Subject: Vacuum test box for electrical equipment, 40 a year

We fit out test laboratories and need a bench-top vacuum box with a door and windows. Our customers test, dry and degas electrical equipment in it under rough vacuum, with the equipment wired up and running. We expect to take 40 a year.

The largest item is 250 mm wide, 320 mm high and 350 mm long. The operator sits in front, and a camera looks down from above; each needs a clear view at least 290 mm square. The cable rack stands on the right and the pump behind. Loading can be from the front or the left. The door must swing at least 180° out of the way. People will shove it against its stop with 100 N at its edge, and rest 100 N on it when open; the box must not tip.

At least 80 leads must pass through, 48 V DC and up to 4 A each, with plugs that come off by hand inside and outside. We also need eight spare ISO 2861 KF16 ports. Our pump gives 4 l/s, connects by KF16, and its hose can pull 50 N sideways. We want 1 mbar within 5 minutes and a return to air within 2. Dry nitrogen comes at 1 bar gauge through G1/4. If somebody leaves it on, the box must stay below 40 mbar gauge. Whoever opens the door must be able to read the pressure without power.

With the door shut, the box has to fit a space 650 mm wide, 700 mm deep and 620 mm high, and weigh no more than 110 kg. Rooms are at 10 to 50 °C; nothing is baked. The inside is wiped with alcohol. Windows need a safety factor of at least four under full vacuum.

We assume you have what any vessel and equipment builder has: cutting, forming, welding, casting, machining and finishing, in house or nearby, and the usual suppliers of mouldings, glass, seals, fittings and electrical parts.

**Design reasoning**

**What the air does to a box this size**

Full vacuum puts 0.101 MPa on every face. An inside of about 412 mm takes the item and its plugs, so each wall carries 0.101 × 412 × 412 = 17 kN. The other cases are small: nitrogen left on, a pull on the pump hose, and hands on the open door.

A cylinder would carry the air with a thinner wall, but two large flat windows and a field of connectors would each need a neck welded to it. I choose a 430 mm cube of six welded plates in 304 stainless, which stands up to alcohol without paint inside.

An 8 mm plate, taken as clamped, sees 0.308 × 0.101 × 414² / 8² = 83 MPa and sags about 0.4 mm. Holes raise that stress, so the connector wall and the rear wall each get a 35 × 3 mm square tube across the middle. Plain 12 mm plates in those two walls would do much the same but add about 8 kg. Two more tubes under the floor are its skids. A lug closes the front end of each and takes an M8 bolt into the customer's bench.

**Where the door goes**

A glazed front door would serve for loading and viewing at once. It would also swing through the operator's place, and it would hang pane and frame, about 11 kg, on the hinges. I put a solid door on the left and fixed windows in front and on top. Connectors and spare ports go on the right, and pump, gas, vent, relief and gauge at the rear.

The door cannot seal on the wall itself. Welding pulls an 8 mm plate out of flat, and a blind hole 13.5 mm deep would pierce it. A collar 36 mm high with 20 mm walls is welded on and then faced. It takes the hinge and latch screws in blind holes that leave 6.5 mm of metal. It is cut from 40 mm plate in one ring, because four bars would put seams across the sealing face. Its mouth is 300 × 360 mm.

**A door that the air can close**

The door is 22 mm 6061-T6 and weighs about 8.4 kg; the same plate in stainless would weigh 25 kg. Air presses on it with 0.101 × 320 × 380 = 12.3 kN. Its thickness comes from the latch screws: their holes go 13.5 mm in from outside, the seal groove 5.2 mm from inside, and the outer row overlaps it. That leaves 3.3 mm.

A 7 mm FKM cord ring sits in a dovetail groove with a 6.5 mm mouth, so it stays in when the door is open. Latched, the door stands 1 mm off the collar and squeezes the ring 11%. Vacuum closes the gap, metal meets metal, and the squeeze stops at 26%. Round holes on the hinge pins would fight that movement, so the hinge leaves have slots that give 1.5 mm of float square to the door.

Two bought toggle latches, rated 2,200 N each, make the first seal. At 30 mbar gauge the gas pushes with 0.003 × 320 × 380 = 365 N. The latches take about half of it, under 100 N each, on top of the seal's springback.

The door swings 210° to a rubber buffer on the end of the rear stiffener. The buffer touches 60 mm from the pins and the free edge is 366 mm away, so a 100 N shove puts 610 N on it.

**Glass that never touches metal**

Acrylic is lighter, but alcohol crazes it. I take toughened glass, 356 mm square and 15 mm thick. Its stress is about 0.287 × 0.101 × 353² / 15² = 16 MPa against the 120 MPa that EN 12150 asks of toughened glass, a factor of seven; the surplus is there for scratches.

Through bolts would need a seal each. Instead, each window wall is milled from 20 mm plate to a 10 mm wall with a 10 mm rim, and 16 M6 studs are welded outside the seal. The pane sits in the rim on a 0.6 mm PET pad, which stops its O-ring at 24% squeeze. An EPDM strip keeps its edge off the rim. A steel frame bottoms on the wall, and its 5 mm EPDM cushion, squeezed 1 mm, holds the pane and takes up the glass's tolerance. The frames are outside the vacuum, so painted mild steel will do.

**Leads, gas and pressure**

Eight bought sealed connectors with 12 pins give 96 leads at 5 A. Their O-rings seal on one area milled after welding. 48 V is far below the roughly 330 V that air needs to strike at any pressure.

The ten KF16 stubs are turned with a shoulder that seats on the wall, and are welded from inside. The pump stub carries the hose's 50 N at 109 mm from the wall: 12 MPa in its 20 × 2 mm tube.

Nitrogen passes a 2 mm orifice: 3.1 mm² × 0.2 l/s per mm² × 2 bar absolute is at most 1.3 l/s. A bought relief valve with a 14 mm bore opens at 20 mbar; at 30 mbar and full lift that bore passes about 6 l/s. A dial gauge reading both sides of zero stands on a bent pipe and faces the door side.

**Making forty a year**

No piece earns a die at this volume. Plates are laser cut; those that butt on a neighbour are bevelled inside to a 2 mm root. Stubs and bosses are turned from bar. The skids' lugs are sawn from 8 mm stainless angle. Door, hinge leaves and pivot blocks are milled, with inside corners a cutter can reach. Panes, seals, latches, valves, clamps, gauge, connectors and fasteners are bought.

**Order of assembly**

1. Weld plates, collar, stubs and bosses, with the sealing seams inside. Add skids, lugs and stiffeners.
2. Machine the seats, weld the studs, pickle, leak test, and coat the outside.
3. Fit connectors and the gas hose, then pads, seals, panes and frames.
4. Fit gauge, valves, blanks and buffer.
5. Screw on pivot blocks and hooks, hang the door, and set hinges and latches.
6. Pump down behind a guard and measure the pressure rise.
7. At the customer's, bolt both lugs to the bench before the door is used.

**Check against the brief**

- Item: met. The mouth is 300 × 360 mm, and 350 mm of length leaves about 50 mm for plugs. The gas diffuser lies on the floor and may have to be moved aside.
- View: met, 322 mm square in both windows.
- Leads and spare ports: met in number, 96 and eight. The connectors have bayonet ends inside and outside; the plugs are not in the model yet and must fit, with their leads' bend, in the 50 mm beside the item. The pins' heating with every lead at 4 A in vacuum is to be tested, once the maker has given the rating with all 12 pins loaded.
- Pump and gas connections: met, KF16 and G1/4. The stub bears the hose's pull; whether the clamped joints stay tight under it is to be tested.
- Space: met, 570 mm wide over latches and clamps, 610 mm deep from the lugs to the pump valve's open lever, 552 mm high over the gauge.
- Mass: met by estimate, 97 kg.
- Door swing: met, 210°. On its way the door reaches about 340 mm behind the rear wall, and its loose latch loops up to 100 mm more. That is past the 700 mm space, so the buyer has yet to say whether this room is free beside the pump.
- Shove against the stop: to be tested, since 610 N is heavy for a 25 mm rubber buffer. Its permitted load must be known before release; if that is lower, a larger buffer goes on. The box stays on its skids: 100 N × 0.46 m = 46 N m at the door's top, against at least 950 N × 0.1 m = 95 N m.
- 100 N resting on the open door: met by estimate. With the centre of mass about 100 mm inside the left skid's edge, 950 N × 0.1 m / 0.5 m = 190 N tips the box if it stands loose. A person leaning on the door can reach that, so the skids' lugs bolt to the customer's bench. With a person's 1,000 N on the door's edge, the right lug alone holds (500 − 95) N m / 0.27 m = 1,500 N. Its bolt stands 32 mm out from the upright leg, which makes 48 N m and about 130 MPa in the 35 × 8 mm foot; 304 yields at about 205 MPa.
- Window factor: met by calculation, seven.
- Pump-down: to be tested. 77 l / 4 l/s × ln 1000 is 133 s before losses in the line; I expect about 3 minutes.
- Return to air: to be tested; the 6 mm vent bore should take under a minute.
- Overpressure below 40 mbar: to be tested with the relief valve fitted.
- Pressure reading: met at the door; from the front the dial is seen edge-on.
- Temperature and alcohol: met by the choice of materials. The rubbers serve from about −15 to 70 °C, and steel, aluminium, glass and FKM stand wiping with alcohol.
- Shell strength: to be tested, since the plate sums leave out how six welded plates share load; that has to be calculated for the whole shell first.

Under vacuum the latches go slack and only the air holds the door. They must stay shut until the box is vented. Nothing in the model locks them yet, so levers with a safety catch or a warning plate must be chosen before release.

design.py (build123d, millimetres) builds the pieces and their assembly, and ends with product, the parts list, where each made piece names the folder of its shop programs. Its other words: bodies: what moves as one, the first standing still; joins: how the copies of a body hold; joints: a tree, each at 0 in the pose drawn; after: joints that move first; holds_by: the pair that keeps a setting, or hand, or load; stops: copies that meet at the end of a range; cables: drawn only; order: each copy with the way it comes from, and how far; show: about six seconds of the product at work; gas: the working gas of a hot-air engine; yearly: how many are made in a year; spec: the ratings, loads, sizes and flows of such a product; turn: leaves its place by turning; harnesses: wires and cables with their ends, holds and runs, cut to length; fills: oil, gas, sand, potting or vacuum in a vessel, not drawn. Part 1 of 2:

FILE: design.py
from math import asin, atan2, cos, degrees, hypot, radians, sin, tan

from build123d import *


# Shell: a cube welded from six plates. Places on a wall are (right, up) from its middle, seen from outside.
CUBE, EDGE_R = 430, 4
WALL, WINDOW_WALL = 8, 10
ROOT_FACE = 2  # an edge that butts on another plate is bevelled 45 degrees inside, down to this
OUT = CUBE / 2
IN, WINDOW_IN = OUT - WALL, OUT - WINDOW_WALL
FRONT_PLATE, REAR_PLATE = (-OUT, -OUT, OUT, OUT), (-OUT, -IN, IN, WINDOW_IN)  # left, bottom, right, top
ROOF_PLATE, FLOOR_PLATE = (-OUT, -WINDOW_IN, OUT, OUT), (-OUT, -WINDOW_IN, IN, OUT)
DOOR_PLATE, PORT_PLATE = (-OUT, -OUT, WINDOW_IN, WINDOW_IN), (-WINDOW_IN, -IN, IN, WINDOW_IN)
WELD_PLAY = 0.4  # of a spigot in its hole
TUBE, TUBE_WALL, TUBE_R, TUBE_L = 35, 3, 3, 414  # skids and stiffeners
DRAIN_D, DRAINS = 8, (-197, 197)  # underneath, to rinse the pickle out
BUFFER_D, BUFFER_TIP, BUFFER_H, BUFFER_STUD, BUFFER_LEAN = 25, 21, 20, 18, 30  # M6; the open door meets it squarely
SKID_X = 126
LUG_T, LUG_R, LUG_L, LUG_BOLT, LUG_HOLE = 8, 8, 52, 40, 9  # M8 to the bench, far enough out for a socket to pass the window frame
MID = TUBE + CUBE / 2

# Windows, front and top. Heights are from the wall's outer face, on which the frame bottoms.
FRAME, FRAME_T, FRAME_R, FRAME_EDGE_R = 410, 21, 5, 2
SIGHT, SIGHT_R = 326, 10
STUD_PITCH, WASHER_T, SPRING_T = 95, 1, 1.6
STUD_L, STUD_FOOT, STUD_HOLE, STUD_SINK = 30, 1, 8, 11  # welded on, so that no hole pierces the wall
STUDS = [(i * STUD_PITCH, j * STUD_PITCH) for j in range(-2, 3) for i in range(-2, 3) if 2 in (abs(i), abs(j))]
PANE, PANE_T, PANE_R, PANE_Z = 356, 15, 8, -2
STRIP_T, WINDOW_PLAY = 2, 0.75  # the strip keeps the pane's edge off the rim
POCKET, POCKET_R = PANE + 2 * (STRIP_T + WINDOW_PLAY), PANE_R + STRIP_T + WINDOW_PLAY
RIM_T, RIM_H = 2, 10  # the wall's rim carries the pane and pilots the frame
RIM, RIM_R = POCKET + 2 * RIM_T, POCKET_R + RIM_T
PAD, PAD_W, PAD_T = POCKET - 1, 7, 0.6  # stops the pane at 24% squeeze, on the air side of its seal
LEDGE_Z = PANE_Z - PAD_T
CORD, SEAL_R = 7, 20  # O-rings of windows and door
WINDOW_SEAL, SEAT_W, SEAT_DEPTH, SEAT_LAND = 335, 9, 4.7, 3  # groove in the ledge
SEAT, SEAT_R = WINDOW_SEAL - CORD, SEAL_R - CORD / 2  # its inner side, round which the ring is stretched 2%
SEAL_HUG = 0.5  # the stretch pulls the ring in under the lip
OPENING, OPENING_R = SEAT - 2 * SEAT_LAND, SEAT_R - SEAT_LAND
UNDERCUT, UNDERCUT_L, BREAK = 1.2, 310, 0.3  # half dovetail along that side, its lip broken
HALF_DOVETAIL = [(SEAT / 2 + r, LEDGE_Z + z) for r, z in
                 ((-UNDERCUT, -SEAT_DEPTH), (5, -SEAT_DEPTH), (5, 1), (-BREAK - 1, 1), (0, -BREAK))]
CUSHION_W, CUSHION_T, CUSHION_GIVE = 8, 5, 1  # 40 Shore A: holds the pane on its pad and takes up its tolerance
CUSHION, CUSHION_R = SIGHT + 2 * CUSHION_W, SIGHT_R + CUSHION_W
REBATE, REBATE_R = RIM + 2 * WINDOW_PLAY, RIM_R + WINDOW_PLAY
REBATE_DEPTH = PANE_Z + PANE_T + CUSHION_T - CUSHION_GIVE

# Door and collar
COLLAR_W, COLLAR_H, COLLAR_L, COLLAR_R = 340, 400, 36, 3
COLLAR_T = 20
MOUTH_W, MOUTH_H = COLLAR_W - 2 * COLLAR_T, COLLAR_H - 2 * COLLAR_T
MOUTH_R, SPIGOT_T, SPIGOT_L = 10, 6, 2  # the spigot locates the collar in the wall
SPIGOT = (MOUTH_W + 2 * SPIGOT_T, MOUTH_H + 2 * SPIGOT_T, MOUTH_R + SPIGOT_T)
DOORWAY = (SPIGOT[0] + WELD_PLAY, SPIGOT[1] + WELD_PLAY, SPIGOT[2])
DOOR_W, DOOR_H, DOOR_T, DOOR_R, DOOR_CHAMFER = 350, 414, 22, 20, 0.8
DOOR_GAP = 1  # as latched; vacuum closes it
DOOR_X = -(CUBE / 2 + COLLAR_L + DOOR_GAP + DOOR_T)  # outer face
SEAL_W, SEAL_H = COLLAR_W - COLLAR_T, COLLAR_H - COLLAR_T
GROOVE_W, GROOVE_DEPTH, GROOVE_ANGLE, GROOVE_ENTRY = 11.5, 5.2, 60, 12  # dovetail, 26% squeeze at the stop
GROOVE_MOUTH, LIP_R = 6.5, 1  # between its rounded lips

# Hinges: x and y from the pin's axis
HINGE_Y, HINGE_Z = 191, 98
KNUCKLE, LEAF_L, LEAF_W, LEAF_T = 16, 90, 42, 7
ROOT_R = 6.5
EYE = KNUCKLE / 2
HINGE_X = DOOR_X - LEAF_T + EYE
LEAF_SCREWS = [(y, z) for y in (-44, -75) for z in (-13.5, 13.5)]
M5_CLEAR, M5_SINK = 5.5, 11.2
PIN_HOLE, PIN_D, PIN_L, PIN_HEAD, PIN_HEAD_T = 8.1, 8, 75, 14, 3  # ISO 2341; set screws lock it in the blocks
THRUST_T, END_PLAY = 0.5, 0.5
BLOCK_T, BLOCK_NOSE = 14, 10
BLOCK_FOOT, BLOCK_END, BLOCK_SCREWS = 24, 54, (31, 47)
BLOCK_HOLE = 6  # M5, with room to set the door parallel
BLOCK_DROP = HINGE_Y - COLLAR_W / 2
BLOCK_Z = (LEAF_W + END_PLAY + BLOCK_T) / 2 + THRUST_T
SLOT_W, SLOT_L = 8.2, 9.5  # in the leaf: the door floats square to its face only
SLOT_X = (PIN_D - SLOT_L) / 2
PIN_GRIP = 2 * BLOCK_Z + BLOCK_T
LEAF_OUTLINE = [(-EYE, EYE, 0), (-EYE, -LEAF_L, 0), (LEAF_T - EYE, -LEAF_L, 0),
                (LEAF_T - EYE, -12, ROOT_R), (EYE, -3, ROOT_R), (EYE, EYE, 3)]
BLOCK_OUTLINE = [(-BLOCK_NOSE, EYE, 0), (-BLOCK_NOSE, -EYE, 0), (BLOCK_FOOT, -EYE, ROOT_R),
                 (BLOCK_FOOT, -BLOCK_DROP, 0), (BLOCK_END, -BLOCK_DROP, 0), (BLOCK_END, EYE, 0)]
BUFFER_REACH = BUFFER_H + EYE - LEAF_T + (OUT + TUBE / 2 - HINGE_Y) * sin(radians(BUFFER_LEAN))
BUFFER_CAP_L = -HINGE_X - TUBE_L / 2 - BUFFER_REACH / cos(radians(BUFFER_LEAN))
BUFFER_SEAT = Pos(0, 0, BUFFER_CAP_L) * Rot(0, -BUFFER_LEAN, 0)

# Latches: from the lever's pivot, x along the door and y away from it
LATCH_Y, LATCH_Z, PIVOT_H, LATCH_T = -179, 92, 8, 2
TRUNNION = (1.5, 22)  # 4 degrees past centre
BAIL_D, BAIL_W, BAIL_REACH = 4, 22, 49
BAIL_L = hypot(TRUNNION[0], TRUNNION[1] + BAIL_REACH)
GRIP_X, GRIP_Y, GRIP_L, GRIP_W, GRIP_T = 37, 24, 72, 21, 11
BASE_SCREWS = [(x, z) for x in (12, 28) for z in (-11, 11)]
HOOK_X = DOOR_X - PIVOT_H + BAIL_REACH
HOOK_H = -LATCH_Y - COLLAR_W / 2
HOOK_SCREWS = (-8, 10)

# Ports
KF_OD, KF_RIM, KF_RECESS, KF_RECESS_DEPTH, KF_TUBE, KF_BORE, KF_WEB = 30, 3, 17.2, 2.5, 20, 16, 3.9  # ISO 2861 KF16
KF_TAPER = tan(radians(15))
KF_BACK = KF_RIM + KF_TAPER * (KF_OD - KF_TUBE) / 2
KF_REACH = 25
SHOULDER_D, SHOULDER_T, SHOULDER_TAPER = 24, 2, 5  # seats a stub on the wall for welding
SIDE_PORTS = [(u, v) for v in (-75, -160) for u in (-150, -50, 50, 150)]
PUMP_PORT, GAS_PORT, VENT_PORT = (-52, -145), (-140, -180), (-140, 150)
RELIEF_PORT = (60, 150)
G14, G14_PITCH, G14_CORE = 13.16, 1.337, 11.8  # ISO 228 G1/4
BOSS_D, BOSS_SPIGOT, BOSS_H, BOSS_THREAD, BOSS_DRILLED, BOSS_BORE = 32, 28, 24, 10, 12.5, 6
ORIFICE = 2  # meters the gas to 53 l/min at 1 bar, well within what the relief valve passes
BONDED_T = 2.03
GAUGE_X, GAUGE_Y, GAUGE_Z, GAUGE_STEM = -150, 255, 518, 42
GAUGE_STUD, GAUGE_THREAD, GAUGE_RING_T = 11, 9, 3.2  # EN 837 G1/4: its end seals on a ring
SOCKET_THREAD, SOCKET_DEPTH, SOCKET_BORE = 11, 13, 5.5  # EN 837 socket with a flat floor
SOCKET_D, SOCKET_L, TAIL_D, TAIL_L, TAIL_LIP = 25, 30, 18, 10, 1.5  # the lip pilots the pipe and melts into the butt weld
SOCKET_Z = GAUGE_Z - GAUGE_STEM - GAUGE_STUD - GAUGE_RING_T + SOCKET_DEPTH
PIPE_D, PIPE_WALL, PIPE_R, PIPE_RISE, PIPE_SEAT = 16, 2, 24, 48, 16.2  # gauge pipe
PIPE_BORE, PIPE_RUN = PIPE_D - 2 * PIPE_WALL, GAUGE_Y - IN
GAUGE_PORT = (-GAUGE_X, SOCKET_Z - SOCKET_L + TAIL_LIP - PIPE_RISE - MID)
PORT_HOLE, BOSS_HOLE, PIPE_HOLE = (d + WELD_PLAY for d in (KF_TUBE, BOSS_SPIGOT, PIPE_D))
REAR_HOLES = {PORT_HOLE: [PUMP_PORT, RELIEF_PORT], BOSS_HOLE: [VENT_PORT, GAS_PORT], PIPE_HOLE: [GAUGE_PORT]}
RELIEF_D, RELIEF_L, RELIEF_SEAT, RELIEF_BORE, RELIEF_LIFT, POPPET_T = 40, 48, 24, 14, 8, 3
RELIEF_OUTLET = RELIEF_SEAT + 10
MINI_BALL_Z, MINI_VALVE_L, PUMP_VALVE_L = 12, 33, 80
FITTING_H, HOSE_D = 14, 8
DIFFUSER_FLATS, DIFFUSER_AT, HOSE_WAY = 13, (-20, 75), (0.9, 0.4, 0)
HOSE_Z = TUBE + WALL + DIFFUSER_FLATS / 2

# Connectors
CONNECTOR_ROWS = (120, 65)
CONNECTORS = [(i * 56, v) for v in CONNECTOR_ROWS for i in (-1.5, -0.5, 0.5, 1.5)]
FACING, FACING_UP, FACING_DEPTH = (228, 115, 20), sum(CONNECTOR_ROWS) / 2, 0.5  # one milled seat for all their O-rings
BARREL_D, BARREL_L, BARREL_HOLE, INSERT_D = 24, 14, 27, 21
BAYONET_D, BAYONET_H, BAYONET_BACK = 2, 1, 4  # three pins at each end lock the plugs on
CONNECTOR_SCREWS = [(u, v) for u in (-14, 14) for v in (-14, 14)]
M3_CLEAR = 3.4
FLANGE_D, FLANGE_T, FLANGE_RING, FLANGE_CORD = 54, 8, 46, 2
EARTH, EARTH_L = (160, -180), 10  # stud for the user's earth lead

UP, DOWN = (Align.CENTER, Align.CENTER, Align.MIN), (Align.CENTER, Align.CENTER, Align.MAX)


# ---- Weldment. The outer face of each plate lies on z = 0.

def outline_sketch(corners):
    """A polygon of (x, y, corner radius)."""
    with BuildSketch(mode=Mode.PRIVATE) as outline:
        Polygon(*[(x, y) for x, y, _ in corners], align=None)
        for x, y, radius in corners:
            if radius:
                fillet(outline.vertices().sort_by_distance((x, y))[0], radius)
    return outline.sketch


def square_ring(outer, outer_r, inner, inner_r, height):
    with BuildPart(mode=Mode.PRIVATE) as part:
        with BuildSketch():
            RectangleRounded(outer, outer, outer_r)
            RectangleRounded(inner, inner, inner_r, mode=Mode.SUBTRACT)
        extrude(amount=height)
    return part.part


def plate(outline, thickness=WALL):
    """Edges that reach the cube's edges are rounded; the others are bevelled for welding."""
    left, bottom, right, top = outline
    with BuildPart(mode=Mode.PRIVATE) as part:
        with Locations(((left + right) / 2, (bottom + top) / 2)):
            Box(right - left, top - bottom, thickness, align=DOWN)
        butting = [e for e in part.edges().group_by(Axis.Z)[0] if max(map(abs, e.center())) < OUT - EDGE_R]
        if butting:
            chamfer(butting, thickness - ROOT_FACE)
        for plane in (Plane.XY, Plane.XZ, Plane.YZ):
            with BuildSketch(Pos(0, 0, -OUT) * plane.location):
                RectangleRounded(CUBE, CUBE, EDGE_R)
            extrude(amount=CUBE, both=True, mode=Mode.INTERSECT)
    return part.part


def window_wall(outline):
    with BuildPart() as part:
        add(plate(outline, WINDOW_WALL))
        add(square_ring(RIM, RIM_R, POCKET, POCKET_R, RIM_H))
        for size, radius, depth in ((POCKET, POCKET_R, LEDGE_Z), (OPENING, OPENING_R, -WINDOW_WALL)):
            with BuildSketch():
                RectangleRounded(size, size, radius)
            extrude(amount=depth, mode=Mode.SUBTRACT)
        with Locations((0, 0, LEDGE_Z)):
            add(square_ring(SEAT + 2 * SEAT_W, SEAT_R + SEAT_W, SEAT, SEAT_R, -SEAT_DEPTH), mode=Mode.SUBTRACT)
        with BuildSketch(*[Plane.XZ.rotated((0, 0, a)) for a in range(0, 360, 90)]):
            Polygon(*HALF_DOVETAIL, align=None)
        extrude(amount=UNDERCUT_L / 2, both=True, mode=Mode.SUBTRACT)
    return part.part


def make_front_wall():
    return window_wall(FRONT_PLATE)


def make_roof():
    return window_wall(ROOF_PLATE)


def make_floor():
    return plate(FLOOR_PLATE)


def make_rear_wall():
    with BuildPart() as part:
        add(plate(REAR_PLATE))
        for d, places in REAR_HOLES.items():
            with Locations(*places):
                Hole(d / 2)
    return part.part


def make_port_wall():
    with BuildPart() as part:
        add(plate(PORT_PLATE))
        with BuildSketch():
            with Locations(*SIDE_PORTS):
                Circle(PORT_HOLE / 2)
            with Locations(*CONNECTORS):
                Circle(BARREL_HOLE / 2)
                with Locations(*CONNECTOR_SCREWS):
                    Circle(M3_CLEAR / 2)
        extrude(amount=-WALL, mode=Mode.SUBTRACT)
        with BuildSketch(), Locations((0, FACING_UP)):
            RectangleRounded(*FACING)
        extrude(amount=-FACING_DEPTH, mode=Mode.SUBTRACT)
    return part.part


def make_door_wall():
    with BuildPart() as part:
        add(plate(DOOR_PLATE))
        with BuildSketch():
            RectangleRounded(*DOORWAY)
        extrude(amount=-WALL, mode=Mode.SUBTRACT)
    return part.part


TAPS = {4: (3.3, 0.7), 5: (4.2, 0.8), 6: (5, 1)}  # core drill, pitch
TAP_DEPTH, TAP_DRILLED = 11, 13.5  # blind, in door and collar


def tapped_hole(d):
    with BuildPart(mode=Mode.PRIVATE) as hole:
        Cylinder(d / 2, TAP_DEPTH, align=DOWN)
        Cylinder(TAPS[d][0] / 2, TAP_DRILLED, align=DOWN)
    return hole.part


HOOK_HOLES = [(COLLAR_W / 2, s * LATCH_Z, -OUT - HOOK_X - x) for s in (-1, 1) for x in HOOK_SCREWS]
BLOCK_HOLES = [(-COLLAR_W / 2, s * HINGE_Z + t * BLOCK_Z, -OUT - HINGE_X - x)
               for s in (-1, 1) for t in (-1, 1) for x in BLOCK_SCREWS]


def make_collar():
    """One ring, so that no seam crosses the door's seat on its top."""
    with BuildPart() as part:
        for outline, length in (((COLLAR_W, COLLAR_H, COLLAR_R), COLLAR_L), (SPIGOT, -SPIGOT_L)):
            with BuildSketch():
                RectangleRounded(*outline)
                RectangleRounded(MOUTH_W, MOUTH_H, MOUTH_R, mode=Mode.SUBTRACT)
            extrude(amount=length)
        for holes, d in ((HOOK_HOLES, 4), (BLOCK_HOLES, 5)):
            with Locations(*[Plane(at, z_dir=(at[0], 0, 0)) for at in holes]):
                add(tapped_hole(d), mode=Mode.SUBTRACT)
    return part.part


def make_square_tube():
    with BuildPart() as part:
        with BuildSketch(Plane.YZ):
            RectangleRounded(TUBE, TUBE, TUBE_R)
            Rectangle(TUBE - 2 * TUBE_WALL, TUBE - 2 * TUBE_WALL, mode=Mode.SUBTRACT)
        extrude(amount=TUBE_L / 2, both=True)
        with BuildSketch(Plane.XZ), Locations(*[(x, 0) for x in DRAINS]):
            Circle(DRAIN_D / 2)
        extrude(amount=TUBE, mode=Mode.SUBTRACT)
    return part.part


def make_tube_cap():
    with BuildPart() as part:
        with BuildSketch():
            RectangleRounded(TUBE, TUBE, TUBE_R)
        extrude(amount=TUBE_WALL)
    return part.part


def make_skid_lug():
    """Closes a skid's front end like a cap; its foot lies on the bench."""
    with BuildPart() as part:
        Box(TUBE, TUBE, LUG_T, align=UP)
        with Locations((0, (LUG_T - TUBE) / 2, 0)):
            Box(TUBE, LUG_T, LUG_L, align=UP)
        fillet(part.edges().sort_by_distance((0, LUG_T - TUBE / 2, LUG_T))[0], LUG_R)
        fillet(part.edges().filter_by(Axis.Y).group_by(Axis.Z)[-1], LUG_R)
        with Locations(Plane((0, 0, LUG_BOLT), z_dir=(0, 1, 0))):
            Hole(LUG_HOLE / 2)
    return part.part


def make_buffer_cap():
    with BuildPart() as part:
        with BuildSketch():
            RectangleRounded(TUBE, TUBE, TUBE_R)
        extrude(amount=TUBE)
        split(bisect_by=Plane(BUFFER_SEAT), keep=Keep.BOTTOM)
        with Locations(BUFFER_SEAT):
            Hole(6 / 2)  # M6
    return part.part


def kf_flange(length, bore):
    """ISO 2861 KF16: the face lies on z = 0, the tube rises to length."""
    with BuildPart(mode=Mode.PRIVATE) as part:
        with BuildSketch(Plane.XZ):
            Polygon((bore / 2, KF_RECESS_DEPTH), (KF_RECESS / 2, KF_RECESS_DEPTH), (KF_RECESS / 2, 0), (KF_OD / 2, 0),
                    (KF_OD / 2, KF_RIM), (KF_TUBE / 2, KF_BACK), (KF_TUBE / 2, length), (bore / 2, length), align=None)
        revolve(axis=Axis.Z)
    return part.part


def make_port_stub():
    with BuildPart() as part:
        add(kf_flange(KF_REACH + WALL, KF_BORE))
        with Locations((0, 0, KF_REACH - SHOULDER_T)):
            Cylinder(SHOULDER_D / 2, SHOULDER_T, align=UP)
            Cone(KF_TUBE / 2, SHOULDER_D / 2, SHOULDER_TAPER, align=DOWN)
        Hole(KF_BORE / 2)
    return part.part


def boss(bore, *sockets):
    """Its seat lies on z = 0, its spigot ends flush with the inside of the wall."""
    with BuildPart() as part:
        Cylinder(BOSS_D / 2, BOSS_H, align=DOWN)
        Cylinder(BOSS_SPIGOT / 2, BOSS_H + WALL, align=DOWN)
        Hole(bore / 2)
        with Locations(*sockets):
            Hole(G14 / 2, BOSS_THREAD)
            Hole(G14_CORE / 2, BOSS_DRILLED)
    return part.part


def make_socket_boss():
    return boss(BOSS_BORE, Plane.XY)


def make_through_boss():
    return boss(ORIFICE, Plane.XY, -Plane.XY.offset(-BOSS_H - WALL))


def make_gauge_socket():
    with BuildPart() as part:
        Cylinder(SOCKET_D / 2, SOCKET_L - TAIL_L, align=DOWN)
        Cylinder(TAIL_D / 2, SOCKET_L, align=DOWN)
        for d, depth in ((G14, SOCKET_THREAD), (G14_CORE, SOCKET_DEPTH), (SOCKET_BORE, SOCKET_L)):
            Hole(d / 2, depth)
        with Locations(-Plane.XY.offset(-SOCKET_L)):
            Hole(PIPE_BORE / 2, TAIL_L)
            Hole(PIPE_SEAT / 2, TAIL_LIP)
    return part.part


def make_gauge_pipe():
    with BuildPart() as part:
        with BuildLine(Plane.YZ):
            FilletPolyline((0, 0), (0, PIPE_RUN), (PIPE_RISE, PIPE_RUN), radius=PIPE_R)
        with BuildSketch():
            Circle(PIPE_D / 2)
            Circle(PIPE_BORE / 2, mode=Mode.SUBTRACT)
        sweep()
    return part.part


# ---- Windows

def make_window_frame():
    with BuildPart() as part:
        add(square_ring(FRAME, FRAME_R, SIGHT, SIGHT_R, FRAME_T))
        fillet(part.faces().sort_by(Axis.Z)[-1].outer_wire().edges(), FRAME_EDGE_R)
        with BuildSketch():
            RectangleRounded(REBATE, REBATE, REBATE_R)
        extrude(amount=REBATE_DEPTH, mode=Mode.SUBTRACT)
        with Locations(-Plane.XY), Locations(*STUDS):  # sunk behind, clear of the studs' welds
            CounterSinkHole(STUD_HOLE / 2, STUD_SINK / 2, counter_sink_angle=90)
    return part.part


def make_window_seal():
    return cord_loop(WINDOW_SEAL - 2 * SEAL_HUG, WINDOW_SEAL - 2 * SEAL_HUG)


def make_pane_pad():
    return square_ring(PAD, POCKET_R, PAD - 2 * PAD_W, SEAT_R + SEAT_W, PAD_T)


def make_window_cushion():
    return square_ring(CUSHION, CUSHION_R, SIGHT, SIGHT_R, CUSHION_T)


def make_edge_strip():
    return square_ring(PANE + 2 * STRIP_T, PANE_R + STRIP_T, PANE, PANE_R, PANE_T - 3)


def make_pane():
    with BuildPart() as part:
        with BuildSketch():
            RectangleRounded(PANE, PANE, PANE_R)
        extrude(amount=PANE_T)
    return part.part


# ---- Door: its outer face lies on z = 0, the latches are towards +x

LEAF_HOLES = [(-HINGE_Y - y, s * HINGE_Z + z) for s in (1, -1) for y, z in LEAF_SCREWS]
BASE_HOLES = [(-LATCH_Y - x, s * LATCH_Z + z) for s in (1, -1) for x, z in BASE_SCREWS]


def seal_loop(section, width, height):
    """Sweeps a section round a seal line."""
    with BuildPart(mode=Mode.PRIVATE) as part:
        with BuildSketch(mode=Mode.PRIVATE) as line:
            RectangleRounded(width, height, SEAL_R)
        sweep(Plane.XZ * Pos(width / 2, 0) * section, line.wire())
    return part.part


def cord_loop(width, height):
    with BuildSketch() as cord:
        Circle(CORD / 2)
    return seal_loop(cord.sketch, width, height)


def lipped(width):
    """Half the section of an opening with a rounded lip."""
    with BuildSketch(mode=Mode.PRIVATE) as half:
        Rectangle(width / 2 + LIP_R, LIP_R, align=Align.MIN)
        with Locations((width / 2 + LIP_R, LIP_R)):
            Circle(LIP_R, mode=Mode.SUBTRACT)
        Rectangle(width / 2, GROOVE_DEPTH, align=Align.MIN)
    return half.sketch


def make_door():
    with BuildSketch() as dovetail:
        add(lipped(GROOVE_MOUTH))
        mirror(about=Plane.YZ)
        with Locations((0, GROOVE_DEPTH / 2)):
            Trapezoid(GROOVE_W, GROOVE_DEPTH, GROOVE_ANGLE, rotation=180)
    groove = seal_loop(dovetail.sketch, SEAL_W, SEAL_H)
    with BuildPart() as entry:
        with BuildSketch(Plane.XZ):
            add(lipped(GROOVE_ENTRY))
        revolve(axis=Axis.Z)
    with BuildPart() as part:
        with BuildSketch():
            RectangleRounded(DOOR_W, DOOR_H, DOOR_R)
        extrude(amount=-DOOR_T)
        chamfer(part.edges().filter_by(Plane.XY), DOOR_CHAMFER)
        with Locations((0, 0, -DOOR_T)):
            add(groove, mode=Mode.SUBTRACT)
        with Locations((0, SEAL_H / 2, -DOOR_T)):  # the cutter enters here, and a pick lifts the seal
            add(entry.part, mode=Mode.SUBTRACT)
        with Locations(*LEAF_HOLES, *BASE_HOLES):
            add(tapped_hole(5), mode=Mode.SUBTRACT)
    return part.part


def make_door_seal():
    return cord_loop(SEAL_W, SEAL_H)


def make_hinge_leaf():
    with BuildPart() as part:
        with BuildSketch():
            add(outline_sketch(LEAF_OUTLINE))
            with Locations((SLOT_X, 0)):
                SlotOverall(SLOT_L, SLOT_W, mode=Mode.SUBTRACT)
        extrude(amount=LEAF_W / 2, both=True)
        with Locations(*[Plane((-EYE, y, z), z_dir=(-1, 0, 0)) for y, z in LEAF_SCREWS]):
            CounterSinkHole(M5_CLEAR / 2, M5_SINK / 2, counter_sink_angle=90)
    return part.part


def make_pivot_block():
    with BuildPart() as part:
        with BuildSketch():
            add(outline_sketch(BLOCK_OUTLINE))
            Circle(PIN_HOLE / 2, mode=Mode.SUBTRACT)
        extrude(amount=BLOCK_T / 2, both=True)
        with Locations(*[Plane((x, EYE, 0), z_dir=(0, 1, 0)) for x in BLOCK_SCREWS]):
            Hole(BLOCK_HOLE / 2)
        with BuildSketch(Plane.YZ):  # M5, for the set screw
            Circle(5 / 2)
        extrude(amount=-BLOCK_NOSE, mode=Mode.SUBTRACT)
    return part.part


def make_hinge_pin():
    with BuildPart() as part:
        Cylinder(PIN_HEAD / 2, PIN_HEAD_T, align=UP)
        Cylinder(PIN_D / 2, PIN_L, align=DOWN)
        chamfer(part.edges().group_by(Axis.Z)[0] + part.edges().group_by(Axis.Z)[-1], 1)
    return part.part


# ---- Bought: right-angle toggle latch

EAR_R, RIVET_D, TRUNNION_D, CHEEK_GAP, TANG_L, TANG_H = 6, 5, 8, 4.2, 60, 7
LEVER_W = CHEEK_GAP + 2 * LATCH_T


def make_latch_base():
    with BuildPart() as part:
        with BuildSketch(Plane.XZ.offset(PIVOT_H)):
            with Locations((20, 0)):
                RectangleRounded(30, 34, 4)
            with Locations(*BASE_SCREWS):
                Circle(M5_CLEAR / 2, mode=Mode.SUBTRACT)
        extrude(amount=-LATCH_T)
        with BuildSketch():  # the web; its top stops the lever
            Circle(EAR_R)
            Polygon((0, -EAR_R), (35, -EAR_R), (28, EAR_R), (0, EAR_R), align=None)
        extrude(amount=LATCH_T, both=True)
        Cylinder(RIVET_D / 2, LEVER_W + 1)
        with Locations((0, 0, LEVER_W / 2 + 0.85), (0, 0, -LEVER_W / 2 - 0.85)):
            Cylinder(4, 1.5)
    return part.part


def make_latch_lever():
    top = GRIP_Y + TANG_H / 2
    with BuildPart() as part:
        with BuildSketch():
            SlotCenterPoint(Vector(TRUNNION) / 2, TRUNNION, 2 * EAR_R)
            Polygon((0, 0), (14, EAR_R), (26, EAR_R), (32, top - TANG_H), (GRIP_X + TANG_L, top - TANG_H),
                    (GRIP_X + TANG_L, top), (0, top), align=None)
            Circle(RIVET_D / 2 + 0.05, mode=Mode.SUBTRACT)
            with Locations(TRUNNION):
                Circle(TRUNNION_D / 2 + 0.05, mode=Mode.SUBTRACT)
        extrude(amount=LEVER_W / 2, both=True)
        Box(36, 60, CHEEK_GAP, mode=Mode.SUBTRACT)
    return part.part


def make_latch_grip():
    with BuildPart() as part:
        with BuildSketch(Plane.XZ) as outline:
            Rectangle(GRIP_L, GRIP_W, align=(Align.MIN, Align.CENTER))
            fillet(outline.vertices().group_by(Axis.X)[-1], 10)
        extrude(amount=GRIP_T / 2, both=True)
        fillet([e for e in part.edges().filter_by(Plane.XZ) if e.center().X > 1], 5)
        Box(2 * TANG_L, TANG_H - 0.08, LEVER_W - 0.08, mode=Mode.SUBTRACT)  # pushed onto the tang
    return part.part


def make_latch_bail():
    """Reaches along +x. U-bolt, trunnion and the four nuts that set the draw are one piece"""
    w = BAIL_W / 2
    with BuildPart() as part:
        with BuildLine(Plane.XZ):
            FilletPolyline((-11, w), (BAIL_L, w), (BAIL_L, -w), (-11, -w), radius=4.5)
        with BuildSketch(Plane.YZ.offset(-11)):
            with Locations((0, w)):
                Circle(BAIL_D / 2)
        sweep()
        Cylinder(TRUNNION_D / 2, 33)
        with BuildSketch(Plane.YZ.offset(-8), Plane.YZ.offset(3.5)):
            with Locations((0, w), (0, -w)):
                RegularPolygon(3.5, 6, major_radius=False)
        extrude(amount=4.5)
    return part.part


def make_latch_hook():
    """Its back lies on z = 0; the bail bears in the notch above x = 0."""
    with BuildPart() as part:
        with BuildSketch(Plane.XZ):
            Polygon((-15, 0), (2, 0), (0, HOOK_H - 2), (0, HOOK_H + 2), (3, HOOK_H + 3), (3, HOOK_H + 5),
                    (-6, HOOK_H + 5), (-15, 5), align=None)
            with Locations((0, HOOK_H)):
                Circle(BAIL_D / 2, mode=Mode.SUBTRACT)
        extrude(amount=6.5, both=True)
        with Locations((-13.5, 0, 0)):
            Box(20, 9, 40, mode=Mode.SUBTRACT)
        with BuildSketch():
            RectangleRounded(32, 15, 3)
            with Locations(*[(x, 0) for x in HOOK_SCREWS]):
                Circle(4.5 / 2, mode=Mode.SUBTRACT)
        extrude(amount=LATCH_T)
    return part.part


# ---- Bought: port parts, and the pump, vent, gas and relief valves

def make_blank():
    return kf_flange(KF_BACK + 0.5, 0)


def make_centring_ring():
    with BuildPart() as part:
        Cylinder(17 / 2, 8)
        Cylinder(18 / 2, KF_WEB)
        Hole(KF_BORE / 2)
    return part.part


CLAMP_OD, CLAMP_H, CLAMP_BOLT_X = 45, 16, 30.5


def make_kf_clamp_half():
    """The link and pins that hinge the halves and the bolt are left out"""
    flank = [(r, KF_WEB / 2 + KF_RIM + KF_TAPER * (KF_OD / 2 - r)) for r in (10, 17)]
    with BuildPart() as part:
        with BuildSketch():
            Circle(CLAMP_OD / 2)
            Polygon((-29, 0), (CLAMP_BOLT_X + 6, 0), (CLAMP_BOLT_X + 6, 9), (-29, 9), align=None)
            with Locations((-26, 8)):  # hinge knuckle
                Circle(6)
            Circle(11, mode=Mode.SUBTRACT)
            with Locations((10, 0)):
                Rectangle(66, 2, mode=Mode.SUBTRACT)
        extrude(amount=CLAMP_H / 2, both=True)
        split(bisect_by=Plane.ZX)
        with BuildSketch(Plane.XZ):
            Polygon(*[(r, -z) for r, z in flank], *flank[::-1], align=None)
        revolve(axis=Axis.Z, mode=Mode.SUBTRACT)
        with Locations((CLAMP_BOLT_X + 2.5, 0)):  # fork for the swing bolt
            Box(10, 20, 5.4, mode=Mode.SUBTRACT)
    return part.part


def make_kf_clamp_bolt():
    with BuildPart() as part:
        for y, d, length in ((-6, 5, 38), (11, 10, 4), (-13, 11, 8)):  # shank, eye, wing nut
            with Locations((CLAMP_BOLT_X, y)):
                Cylinder(d / 2, length, rotation=(90, 0, 0))
        with Locations((CLAMP_BOLT_X, -18)):
            Box(3, 10, 26)
    return part.part


MINI_BALL, MINI_BORE, MINI_NECK = 13, 8, 16
PUMP_BALL, PUMP_BORE, PUMP_NECK = 25, 15, 30


def valve_room(ball):
    with BuildPart(mode=Mode.PRIVATE) as part:
        Sphere(ball / 2 + 0.1)
        Cylinder(2.6, 40, rotation=(-90, 0, 0), align=UP)
    return part.part


def valve_handle(ball, bore, neck, length, offset):
    """Ball, stem along y and handle, shut across a pipe that runs along z."""
    with BuildPart() as part:
        Sphere(ball / 2, rotation=(0, 90, 0))
        Cylinder(2.5, neck + 1, rotation=(-90, 0, 0), align=UP)
        Cylinder(bore / 2, ball, rotation=(0, 90, 0), mode=Mode.SUBTRACT)
        with BuildSketch(Plane.XZ.offset(-neck - 0.3)):
            Circle(6)
            with Locations((offset, 0)):
                SlotOverall(length, 8)
        extrude(amount=-7)
        fillet(part.edges().group_by(Axis.Y)[-1], 1)
    return part.part


def make_mini_valve():
    with BuildPart() as part:
        Cylinder(G14 / 2, 9, align=DOWN)
        Cylinder(9.5, MINI_VALVE_L, align=UP)
        for z, height in ((0, 5), (22, 11)):
            with BuildSketch(Plane.XY.offset(z)):
                RegularPolygon(10.5, 6, major_radius=False)
            extrude(amount=height)
        with Locations((0, 0, MINI_BALL_Z)):
            Cylinder(5, MINI_NECK, rotation=(-90, 0, 0), align=UP)
            add(valve_room(MINI_BALL), mode=Mode.SUBTRACT)
        Hole(MINI_BORE / 2)
        with Locations((0, 0, MINI_VALVE_L)):
            Hole(G14 / 2, 9)
    return part.part


def make_mini_valve_handle():
    return valve_handle(MINI_BALL, MINI_BORE, MINI_NECK, 24, 0)


def make_pump_valve():
    with BuildPart() as part:
        add(kf_flange(PUMP_VALVE_L / 2, PUMP_BORE))
        mirror(about=Plane.XY.offset(PUMP_VALVE_L / 2))
        with Locations((0, 0, PUMP_VALVE_L / 2)):
            Cylinder(18, 34)
            Cylinder(7, PUMP_NECK, rotation=(-90, 0, 0), align=UP)
            add(valve_room(PUMP_BALL), mode=Mode.SUBTRACT)
        Hole(PUMP_BORE / 2)
    return part.part


def make_pump_valve_handle():
    return valve_handle(PUMP_BALL, PUMP_BORE, PUMP_NECK, 70, -32)


def make_relief_valve():
    """Lets the inlet gas out at 20 mbar, which is 250 N on the door: a seventh of its seal's springback."""
    with BuildPart() as part:
        add(kf_flange(RELIEF_SEAT, RELIEF_BORE))
        with Locations((0, 0, RELIEF_SEAT - 4)):
            Cylinder(RELIEF_D / 2, RELIEF_L - RELIEF_SEAT + 4, align=UP)
        Cylinder(RELIEF_BORE / 2, RELIEF_SEAT, align=UP, mode=Mode.SUBTRACT)
        with Locations((0, 0, RELIEF_OUTLET)):
            Cylinder(RELIEF_D / 2 - 3, 20, mode=Mode.SUBTRACT)
            Cylinder(RELIEF_BORE / 2, RELIEF_D + 2, rotation=(0, 90, 0), mode=Mode.SUBTRACT)
        with Locations((0, 0, RELIEF_L)):  # guides the poppet and stops it
            Cylinder(4, RELIEF_L - RELIEF_SEAT - POPPET_T - RELIEF_LIFT, align=DOWN)
        Hole(2.05)
    return part.part


def make_relief_poppet():
    """Its seal and spring are left out"""
    with BuildPart() as part:
        Cylinder(RELIEF_BORE / 2 + 2, POPPET_T, align=UP)
        Cylinder(2, RELIEF_L - RELIEF_SEAT, align=UP)
    return part.part


def make_bonded_lip():
    with BuildPart() as part:
        with BuildSketch(Plane.XZ):
            Polygon((6.9, 0.6), (7.2, -0.3), (7.5, -0.3), (8.1, 0), (8.1, BONDED_T), (7.5, BONDED_T + 0.3),
                    (7.2, BONDED_T + 0.3), (6.9, BONDED_T - 0.6), align=None)
        revolve(axis=Axis.Z)
    return part.part


def make_hose_fitting():
    with BuildPart() as part:
        Cylinder(G14 / 2, 9, align=DOWN)
        Cylinder(6, FITTING_H, align=UP)
        for z, flats, height in ((0, 19, 4), (6, 14, 7)):
            with BuildSketch(Plane.XY.offset(z)):
                RegularPolygon(flats / 2, 6, major_radius=False)
            extrude(amount=height)
        Hole(3)
    return part.part


def make_diffuser():
    """The gas leaves through its pores; drawn solid"""
    with BuildPart() as part:
        Cylinder(5.5, 30, align=DOWN)
        with BuildSketch(Plane.XY, Plane.XY.offset(-26)):
            RegularPolygon(DIFFUSER_FLATS / 2, 6, major_radius=False)
        extrude(amount=-6)
    return part.part


# ---- Bought: gauge. The origin is the dial's axis above the stem; the dial faces +z, the stem points to -y.

CASE_D, CASE_BACK, CASE_FRONT, BEZEL_D, DIAL_D, DIAL_Z, GLASS_Z = 62, 9, 20, 68, 57, 12, 18
SCALE, SCALE_END, ABOVE_ZERO = 270, -45, 101  # degrees


def make_gauge_case():
    with BuildPart() as part:
        with Locations((0, 0, CASE_FRONT)):
            Cylinder(BEZEL_D / 2, 6, align=DOWN)
            Cylinder(CASE_D / 2, CASE_FRONT + CASE_BACK, align=DOWN)
        fillet(part.edges().group_by(Axis.Z)[0] + part.edges().group_by(Axis.Z)[-1], 2)
        with BuildSketch(Plane.XZ):
            Rectangle(14, 14)
        extrude(amount=GAUGE_STEM)
        with Locations(Plane.XZ.offset(GAUGE_STEM)):
            for d, length in ((G14, GAUGE_THREAD), (9.5, GAUGE_STUD), (5, GAUGE_STUD + 2)):
                Cylinder(d / 2, length, align=UP)
            Cylinder(1.5, GAUGE_STUD + 2, align=UP, mode=Mode.SUBTRACT)
        with Locations((0, 0, DIAL_Z)):
            Cylinder(DIAL_D / 2, CASE_FRONT, align=UP, mode=Mode.SUBTRACT)
            Hole(1.05, 5)
        with Locations((0, 0, GLASS_Z)):
            add(make_gauge_glass(), mode=Mode.SUBTRACT)
        add(make_gauge_plug(), mode=Mode.SUBTRACT)
    return part.part


def make_gauge_dial():
    with BuildPart() as part:
        add(ring(2.1, DIAL_D, 0.6))
        with BuildSketch(Plane.XY.offset(0.6)):
            for radius, count, length, width in ((24, 81, 2, 0.3), (23, 9, 4, 0.7)):
                with PolarLocations(radius, count, SCALE_END, SCALE, endpoint=True):
                    Rectangle(length, width)
        extrude(amount=-0.3, mode=Mode.SUBTRACT)
    return part.part


def make_gauge_pointer():
    with BuildPart() as part:
        with BuildSketch():
            Circle(3)
            Polygon((-8, -1.5), (22, -0.25), (22, 0.25), (-8, 1.5), align=None, rotation=SCALE_END + ABOVE_ZERO)
        extrude(amount=0.5)
        Cylinder(1, 6, align=DOWN)
    return part.part


def make_gauge_glass():
    with BuildPart() as part:
        Cylinder(DIAL_D / 2 + 2, 2, align=DOWN)
    return part.part


def make_gauge_plug():
    with BuildPart() as part:
        Cylinder(6, CASE_D / 2 + 2, rotation=(-90, 0, 0), align=UP)
        fillet(part.edges().group_by(Axis.Y)[-1], 1.5)
        Cylinder(CASE_D / 2 - 5, 20, mode=Mode.SUBTRACT)
    return part.part


# ---- Bought: hermetic bulkhead connector. Its flange bears on z = 0, outside the wall.

def make_connector_shell():
    with BuildPart() as part:
        Cylinder(FLANGE_D / 2, FLANGE_T, align=UP)
        Cylinder(BARREL_D / 2, 2 * (WALL + BARREL_L))
        with Locations(*[(0, 0, s * (WALL + BARREL_L - BAYONET_BACK)) for s in (-1, 1)]), PolarLocations(BARREL_D / 2, 3, 90):
            Cylinder(BAYONET_D / 2, 2 * BAYONET_H, rotation=(0, 90, 0))
        Hole(INSERT_D / 2)
        add(ring(FLANGE_RING, FLANGE_RING + 2.7 * FLANGE_CORD, 0.75 * FLANGE_CORD), mode=Mode.SUBTRACT)
        with Locations(*CONNECTOR_SCREWS):  # blind, within the O-ring
            Hole(3 / 2, 6)
        with Locations(*[(0, INSERT_D / 2, s * (WALL + BARREL_L - 3)) for s in (-1, 1)]):  # keys
            Box(2, 2, 6)
    return part.part


def make_connector_pins():
    with BuildPart() as part:
        for radius, count in ((2.5, 3), (7, 9)):
            with PolarLocations(radius, count, -90):
                Cylinder(0.75, 2 * (WALL + BARREL_L - 1))
    return part.part


def make_connector_insert():
    with BuildPart() as part:
        Cylinder(INSERT_D / 2, 2 * (WALL + BARREL_L - 7))
        add(make_connector_pins(), mode=Mode.SUBTRACT)
    return part.part


# ---- Bought: fasteners and buffer

def ring(bore, outside, height):
    with BuildPart(mode=Mode.PRIVATE) as part:
        Cylinder(outside / 2, height, align=UP)
        Hole(bore / 2)
    return part.part


def make_o_ring(bore, cord):
    with BuildPart() as part:
        Torus((bore + cord) / 2, cord / 2)
    return part.part


def make_screw(head, d, length):
    with BuildPart() as part:
        Cylinder(d / 2, length, align=DOWN)
        if head == "cap":
            Cylinder(0.85 * d, d, align=UP)
        if head == "countersunk":
            Cone(d / 2, 1.12 * d, 0.62 * d, align=DOWN)
        if head == "button":
            Cylinder(0.95 * d, 0.55 * d, align=UP)
            fillet(part.edges().group_by(Axis.Z)[-1], 0.48 * d)
        with BuildSketch(part.faces().sort_by(Axis.Z)[-1]):
            RegularPolygon({"cap": 0.4, "set": 0.25}.get(head, 0.3) * d, 6, major_radius=False)
        extrude(amount=-0.4 * d, mode=Mode.SUBTRACT)
    return part.part


def make_connector_screw():
    with BuildPart() as part:
        add(make_screw("button", 3, 12))
        Hole(0.8 / 2)  # vents the blind hole
    return part.part


def make_stud(length):
    with BuildPart() as part:
        Cylinder(7.5 / 2, STUD_FOOT, align=UP)
        chamfer(part.edges().group_by(Axis.Z)[-1], 0.25)
        Cylinder(3, length, align=UP)
        chamfer(part.edges().group_by(Axis.Z)[-1], 0.6)
    return part.part


def make_spring_washer():
    with BuildPart() as part:
        add(ring(6.1, 11.8, SPRING_T))
        with Locations((5, 0, SPRING_T / 2)):
            Box(6, 0.4, 6, rotation=(30, 0, 0), mode=Mode.SUBTRACT)
    return part.part


def make_cap_nut():
    with BuildPart() as part:
        Cylinder(9.5 / 2, 12, align=UP)
        fillet(part.edges().group_by(Axis.Z)[-1], 4.5)
        with BuildSketch():
            RegularPolygon(5, 6, major_radius=False)
        extrude(amount=4.8)
        Hole(3, 7.2)
    return part.part


def make_buffer_stud():
    with BuildPart() as part:
        Cylinder(BUFFER_D / 2 - 1, 2, align=UP)
        Cylinder(6 / 2, BUFFER_STUD, align=DOWN)
    return part.part


def make_buffer_rubber():
    with BuildPart() as part:
        Cone(BUFFER_D / 2, BUFFER_TIP / 2, BUFFER_H, align=UP)
        fillet(part.edges().group_by(Axis.Z)[-1], 1.5)
        add(make_buffer_stud(), mode=Mode.SUBTRACT)
    return part.part


# ---- Places

def lift(z):
    return Pos(0, 0, z)


def side(out, right):
    return lift(MID) * Plane(Vector(out) * OUT, x_dir=right, z_dir=out).location


FLIP = Rot(180, 0, 0)
FRONT, REAR = side((0, -1, 0), (1, 0, 0)), side((0, 1, 0), (-1, 0, 0))
LEFT, RIGHT = side((-1, 0, 0), (0, -1, 0)), side((1, 0, 0), (0, 1, 0))
TOP, BOTTOM = side((0, 0, 1), (1, 0, 0)), side((0, 0, -1), (-1, 0, 0))
WINDOWS = [FRONT, TOP]
AT_STUDS = [w * Pos(p) for w in WINDOWS for p in STUDS]
AT_EARTH = REAR * Pos(EARTH)
AT_NUTS = [p * lift(FRAME_T) for p in AT_STUDS] + [AT_EARTH * lift(STUD_FOOT)]
AT_SKIDS = [Location((s * SKID_X, 0, TUBE / 2), LEFT.orientation) for s in (-1, 1)]
AT_STIFFENERS = [w * lift(TUBE / 2) for w in (RIGHT, REAR)]
AT_CAPS = [t * Rot(0, a, 0) * lift(TUBE_L / 2) for t in AT_SKIDS + AT_STIFFENERS for a in (-90, 90)]
AT_BUFFER = AT_CAPS[-1] * BUFFER_SEAT
AT_KF = [RIGHT * Pos(*p, KF_REACH) for p in SIDE_PORTS] + [REAR * Pos(*p, KF_REACH) for p in (PUMP_PORT, RELIEF_PORT)]
*AT_BLANKS, AT_PUMP_VALVE, AT_RELIEF = [p * lift(KF_WEB) for p in AT_KF]
AT_BOSSES = AT_VENT, AT_GAS = [REAR * Pos(*p, BOSS_H) for p in (VENT_PORT, GAS_PORT)]
AT_MINI_VALVES = [p * lift(BONDED_T) for p in AT_BOSSES]
AT_BONDED = AT_BOSSES + [REAR * Pos(*GAS_PORT, -WALL) * FLIP]
AT_FITTING = AT_BONDED[-1] * lift(BONDED_T)
AT_SOCKET = Pos(GAUGE_X, GAUGE_Y, SOCKET_Z)
AT_DIFFUSER = Plane((*DIFFUSER_AT, HOSE_Z), x_dir=Vector(HOSE_WAY).rotate(Axis.Z, 90), z_dir=HOSE_WAY).location
AT_GAUGE = Location((GAUGE_X, GAUGE_Y, GAUGE_Z), LEFT.orientation)
AT_CONNECTORS = [RIGHT * Pos(*p, -FACING_DEPTH) for p in CONNECTORS]
AT_DOOR = LEFT * lift(COLLAR_L + DOOR_GAP + DOOR_T)
AT_HINGES = [Pos(HINGE_X, HINGE_Y, MID + s * HINGE_Z) for s in (1, -1)]
AT_BLOCKS = [h * lift(s * BLOCK_Z) for h in AT_HINGES for s in (1, -1)]
AT_LATCHES = [Location((DOOR_X - PIVOT_H, LATCH_Y, MID + s * LATCH_Z), 90) for s in (1, -1)]
BAIL_LEAN = degrees(asin(TRUNNION[0] / BAIL_L))
AT_BAILS = [p * Pos(TRUNNION) * Rot(0, 0, -90 - BAIL_LEAN) for p in AT_LATCHES]
AT_HOOKS = [Location((HOOK_X, -COLLAR_W / 2, MID + s * LATCH_Z), FRONT.orientation) for s in (1, -1)]

if __name__ == "__main__":
    def copies(piece, places, offset=Pos()):
        return [place * offset * piece for place in places]

    assembly = Compound(children=[
        BOTTOM * make_floor(),  # Floor-1
        TOP * make_roof(),  # Roof-1
        FRONT * make_front_wall(),  # Front wall-1
        REAR * make_rear_wall(),  # Rear wall-1
        RIGHT * make_port_wall(),  # Port wall-1
        LEFT * make_door_wall(),  # Door wall-1
        LEFT * make_collar(),  # Collar-1
        *copies(make_square_tube(), AT_SKIDS),  # Skid
        *copies(make_square_tube(), AT_STIFFENERS),  # Stiffener
        *copies(make_tube_cap(), AT_CAPS[:4:2] + AT_CAPS[4:-1]),  # Tube cap
        *copies(make_skid_lug(), AT_CAPS[1:4:2]),  # Skid lug
        AT_CAPS[-1] * make_buffer_cap(),  # Buffer cap-1
        AT_BUFFER * make_buffer_stud(),  # Buffer stud-1
        AT_BUFFER * make_buffer_rubber(),  # Buffer rubber-1
        *copies(make_port_stub(), AT_KF, FLIP),  # Port stub
        AT_VENT * make_socket_boss(),  # Socket boss-1
        AT_GAS * make_through_boss(),  # Through boss-1
        REAR * Pos(*GAUGE_PORT, -WALL) * make_gauge_pipe(),  # Gauge pipe-1
        AT_SOCKET * make_gauge_socket(),  # Gauge socket-1
        AT_SOCKET * lift(-SOCKET_DEPTH) * ring(5.4, 9.3, GAUGE_RING_T),  # Gauge ring-1
        *copies(make_stud(STUD_L), AT_STUDS),  # Stud
        AT_EARTH * make_stud(EARTH_L),  # Earth stud-1
        *copies(make_window_seal(), WINDOWS, lift((PANE_Z + LEDGE_Z - SEAT_DEPTH) / 2)),  # Window seal
        *copies(make_pane_pad(), WINDOWS, lift(LEDGE_Z)),  # Pane pad
        *copies(make_pane(), WINDOWS, lift(PANE_Z)),  # Pane
        *copies(make_edge_strip(), WINDOWS, lift(PANE_Z + 1.5)),  # Edge strip
        *copies(make_window_cushion(), WINDOWS, lift(REBATE_DEPTH - CUSHION_T)),  # Window cushion
        *copies(make_window_frame(), WINDOWS),  # Window frame
        *copies(ring(6.4, 12, WASHER_T), AT_NUTS),  # Washer
        *copies(make_spring_washer(), AT_NUTS, lift(WASHER_T)),  # Spring washer
        *copies(make_cap_nut(), AT_NUTS, lift(WASHER_T + SPRING_T)),  # Cap nut
        *copies(make_connector_shell(), AT_CONNECTORS),  # Connector shell
        *copies(make_connector_insert(), AT_CONNECTORS),  # Connector insert
        *copies(make_connector_pins(), AT_CONNECTORS),  # Connector pins
        *copies(make_o_ring(FLANGE_RING, FLANGE_CORD), AT_CONNECTORS, lift(FLANGE_CORD / 4)),  # Connector O-ring
        *copies(make_connector_screw(), [c * Pos(*p, FACING_DEPTH - WALL) for c in AT_CONNECTORS for p in CONNECTOR_SCREWS], FLIP),  # Connector screw
        *copies(make_centring_ring(), AT_KF, lift(KF_WEB / 2)),  # Centring ring
        *copies(make_o_ring(18, 5), AT_KF, lift(KF_WEB / 2)),  # Centring seal
        *copies(make_blank(), AT_BLANKS),  # Blank
        *copies(make_kf_clamp_half(), [p * lift(KF_WEB / 2) * r for r in (Pos(), FLIP) for p in AT_KF]),  # KF clamp half
        *copies(make_kf_clamp_bolt(), AT_KF, lift(KF_WEB / 2)),  # KF clamp bolt
        AT_PUMP_VALVE * make_pump_valve(),  # Pump valve-1
        AT_PUMP_VALVE * lift(PUMP_VALVE_L / 2) * make_pump_valve_handle(),  # Pump valve handle-1
        *copies(ring(16.2, 20.57, BONDED_T), AT_BONDED),  # Bonded seal ring
        *copies(make_bonded_lip(), AT_BONDED),  # Bonded seal lip
        *copies(make_mini_valve(), AT_MINI_VALVES),  # Mini valve
        *copies(make_mini_valve_handle(), AT_MINI_VALVES, lift(MINI_BALL_Z)),  # Mini valve handle
        AT_RELIEF * make_relief_valve(),  # Relief valve-1
        AT_RELIEF * lift(RELIEF_SEAT) * make_relief_poppet(),  # Relief poppet-1
        AT_FITTING * make_hose_fitting(),  # Hose fitting-1
        AT_DIFFUSER * make_diffuser(),  # Diffuser-1
        AT_GAUGE * make_gauge_case(),  # Gauge case-1
        AT_GAUGE * lift(DIAL_Z) * make_gauge_dial(),  # Gauge dial-1
        AT_GAUGE * lift(DIAL_Z + 1) * make_gauge_pointer(),  # Gauge pointer-1
        AT_GAUGE * lift(GLASS_Z) * make_gauge_glass(),  # Gauge glass-1
        AT_GAUGE * make_gauge_plug(),  # Gauge plug-1
        AT_DOOR * make_door(),  # Door-1
        AT_DOOR * lift(GROOVE_DEPTH - CORD / 2 - DOOR_T) * make_door_seal(),  # Door seal-1
        *copies(make_hinge_leaf(), AT_HINGES),  # Hinge leaf
        *copies(make_screw("countersunk", 5, 16), [AT_DOOR * Pos(*p, LEAF_T) for p in LEAF_HOLES]),  # Leaf screw
        *copies(make_pivot_block(), AT_BLOCKS),  # Pivot block
        *copies(make_screw("cap", 5, 35), [b * Pos(x, EYE) for b in AT_BLOCKS for x in BLOCK_SCREWS], Rot(-90, 0, 0)),  # Block screw
        *copies(make_screw("set", 5, 6), AT_BLOCKS, Rot(0, -90, 0) * lift(PIN_D / 2 + 6)),  # Set screw
        *copies(make_hinge_pin(), AT_HINGES, lift(PIN_GRIP / 2)),  # Hinge pin
        *copies(ring(8.2, 14, THRUST_T), [h * r for h in AT_HINGES for r in (Pos(), FLIP)], lift(LEAF_W / 2)),  # Thrust washer
        *copies(make_latch_base(), AT_LATCHES),  # Latch base
        *copies(make_latch_lever(), AT_LATCHES),  # Latch lever
        *copies(make_latch_grip(), AT_LATCHES, Pos(GRIP_X, GRIP_Y)),  # Latch grip
        *copies(make_latch_bail(), AT_BAILS),  # Latch bail
        *copies(make_screw("button", 5, 10), [AT_DOOR * Pos(*p, LATCH_T) for p in BASE_HOLES]),  # Latch screw
        *copies(make_latch_hook(), AT_HOOKS),  # Latch hook
        *copies(make_screw("button", 4, 10), [h * Pos(x, 0, LATCH_T) for h in AT_HOOKS for x in HOOK_SCREWS]),  # Hook screw
    ])


# ---- Product

STAINLESS, ALUMINIUM, WHITE = "stainless steel 304", "aluminium 6061-T6", "white paint"
PX, NX, PY, NY, PZ, NZ = [1, 0, 0], [-1, 0, 0], [0, 1, 0], [0, -1, 0], [0, 0, 1], [0, 0, -1]
LATCH = "right-angle toggle latch clamp with M4 U-bolt, stainless, 2200 N"
GAUGE = "compound vacuum gauge 63, stainless case, -1 to +0.6 bar, G1/4 below"
RELIEF = "overpressure relief valve KF16, stainless, vacuum-tight FKM seat, bore 14, opens at 20 mbar"
CONNECTOR = "hermetic circular bulkhead connector, shell 24, 12 pins, 5 A"
MINI_VALVE = "stainless mini ball valve G1/4, male to female, T handle"
PUMP_VALVE = "vacuum ball valve KF16, stainless, lever"
CLAMP = "KF clamp KF10/16, double-pin hinge, wing nut"
CENTRING = "KF16 centring ring, stainless, with FKM O-ring 18 x 5"
BUFFER = "rubber stop buffer 25 x 20, stud M6 x 18, 55 Shore A"
BONDED = "bonded seal G 1/4, 13.74 x 20.57 x 2.03, nitrile, 400 bar"


def made(folder, material=STAINLESS, finish=WHITE, **more):
    return {"folder": folder, "material": material, "finish": finish, **more}


def bought(name, material=STAINLESS, finish="stainless", **more):
    return {"bought": name, "material": material, "finish": finish, **more}


def thread(male, start, end, d=G14, pitch=G14_PITCH):
    return {"male": male, "d": d, "pitch": pitch, "from": start, "to": end}


def named(piece, last, first=1):
    return [f"{piece}-{n}" for n in range(first, last + 1)]


def put(names, way, travel=40, **more):
    return {"put": [names] if isinstance(names, str) else names, "from": way, "travel": travel, **more}


def point(place, z=0):
    return list((place * lift(z)).position)


def hinge(name, on, at, axis, **more):
    return {"name": name, "type": "hinge", "on": on, "moves": name, "at": at, "axis": axis, **more}


def window_steps(n, way):
    return [put(f"Pane pad-{n}", way), put(f"Window seal-{n}", way),
            {"group": f"pane {n}", "steps": [put(f"Pane-{n}", way), {"put": [f"Edge strip-{n}"], "in_place": "wound"}]},
            {"group": f"frame {n}", "steps": [put(f"Window frame-{n}", way), put(f"Window cushion-{n}", [-w for w in way])]},
            put(f"@pane {n}", way), put(f"@frame {n}", way),
            *[put(named(piece, 16 * n, 16 * n - 15), way) for piece in ("Washer", "Spring washer", "Cap nut")]]


def latches(lever, swing=0):
    """Both latches with their levers lifted, and their bails swung out from the line of the hooks."""
    offset = hypot(*TRUNNION) * cos(atan2(TRUNNION[1], TRUNNION[0]) + radians(lever))
    bail = round(lever + degrees(asin(offset / BAIL_L)) - BAIL_LEAN + swing, 1)
    return {"lever 1": lever, "lever 2": lever, "bail 1": bail, "bail 2": bail}


SHELL = FLOOR, ROOF, FRONT_WALL, REAR_WALL, PORT_WALL, DOOR_WALL = [
    "Floor-1", "Roof-1", "Front wall-1", "Rear wall-1", "Port wall-1", "Door wall-1"]
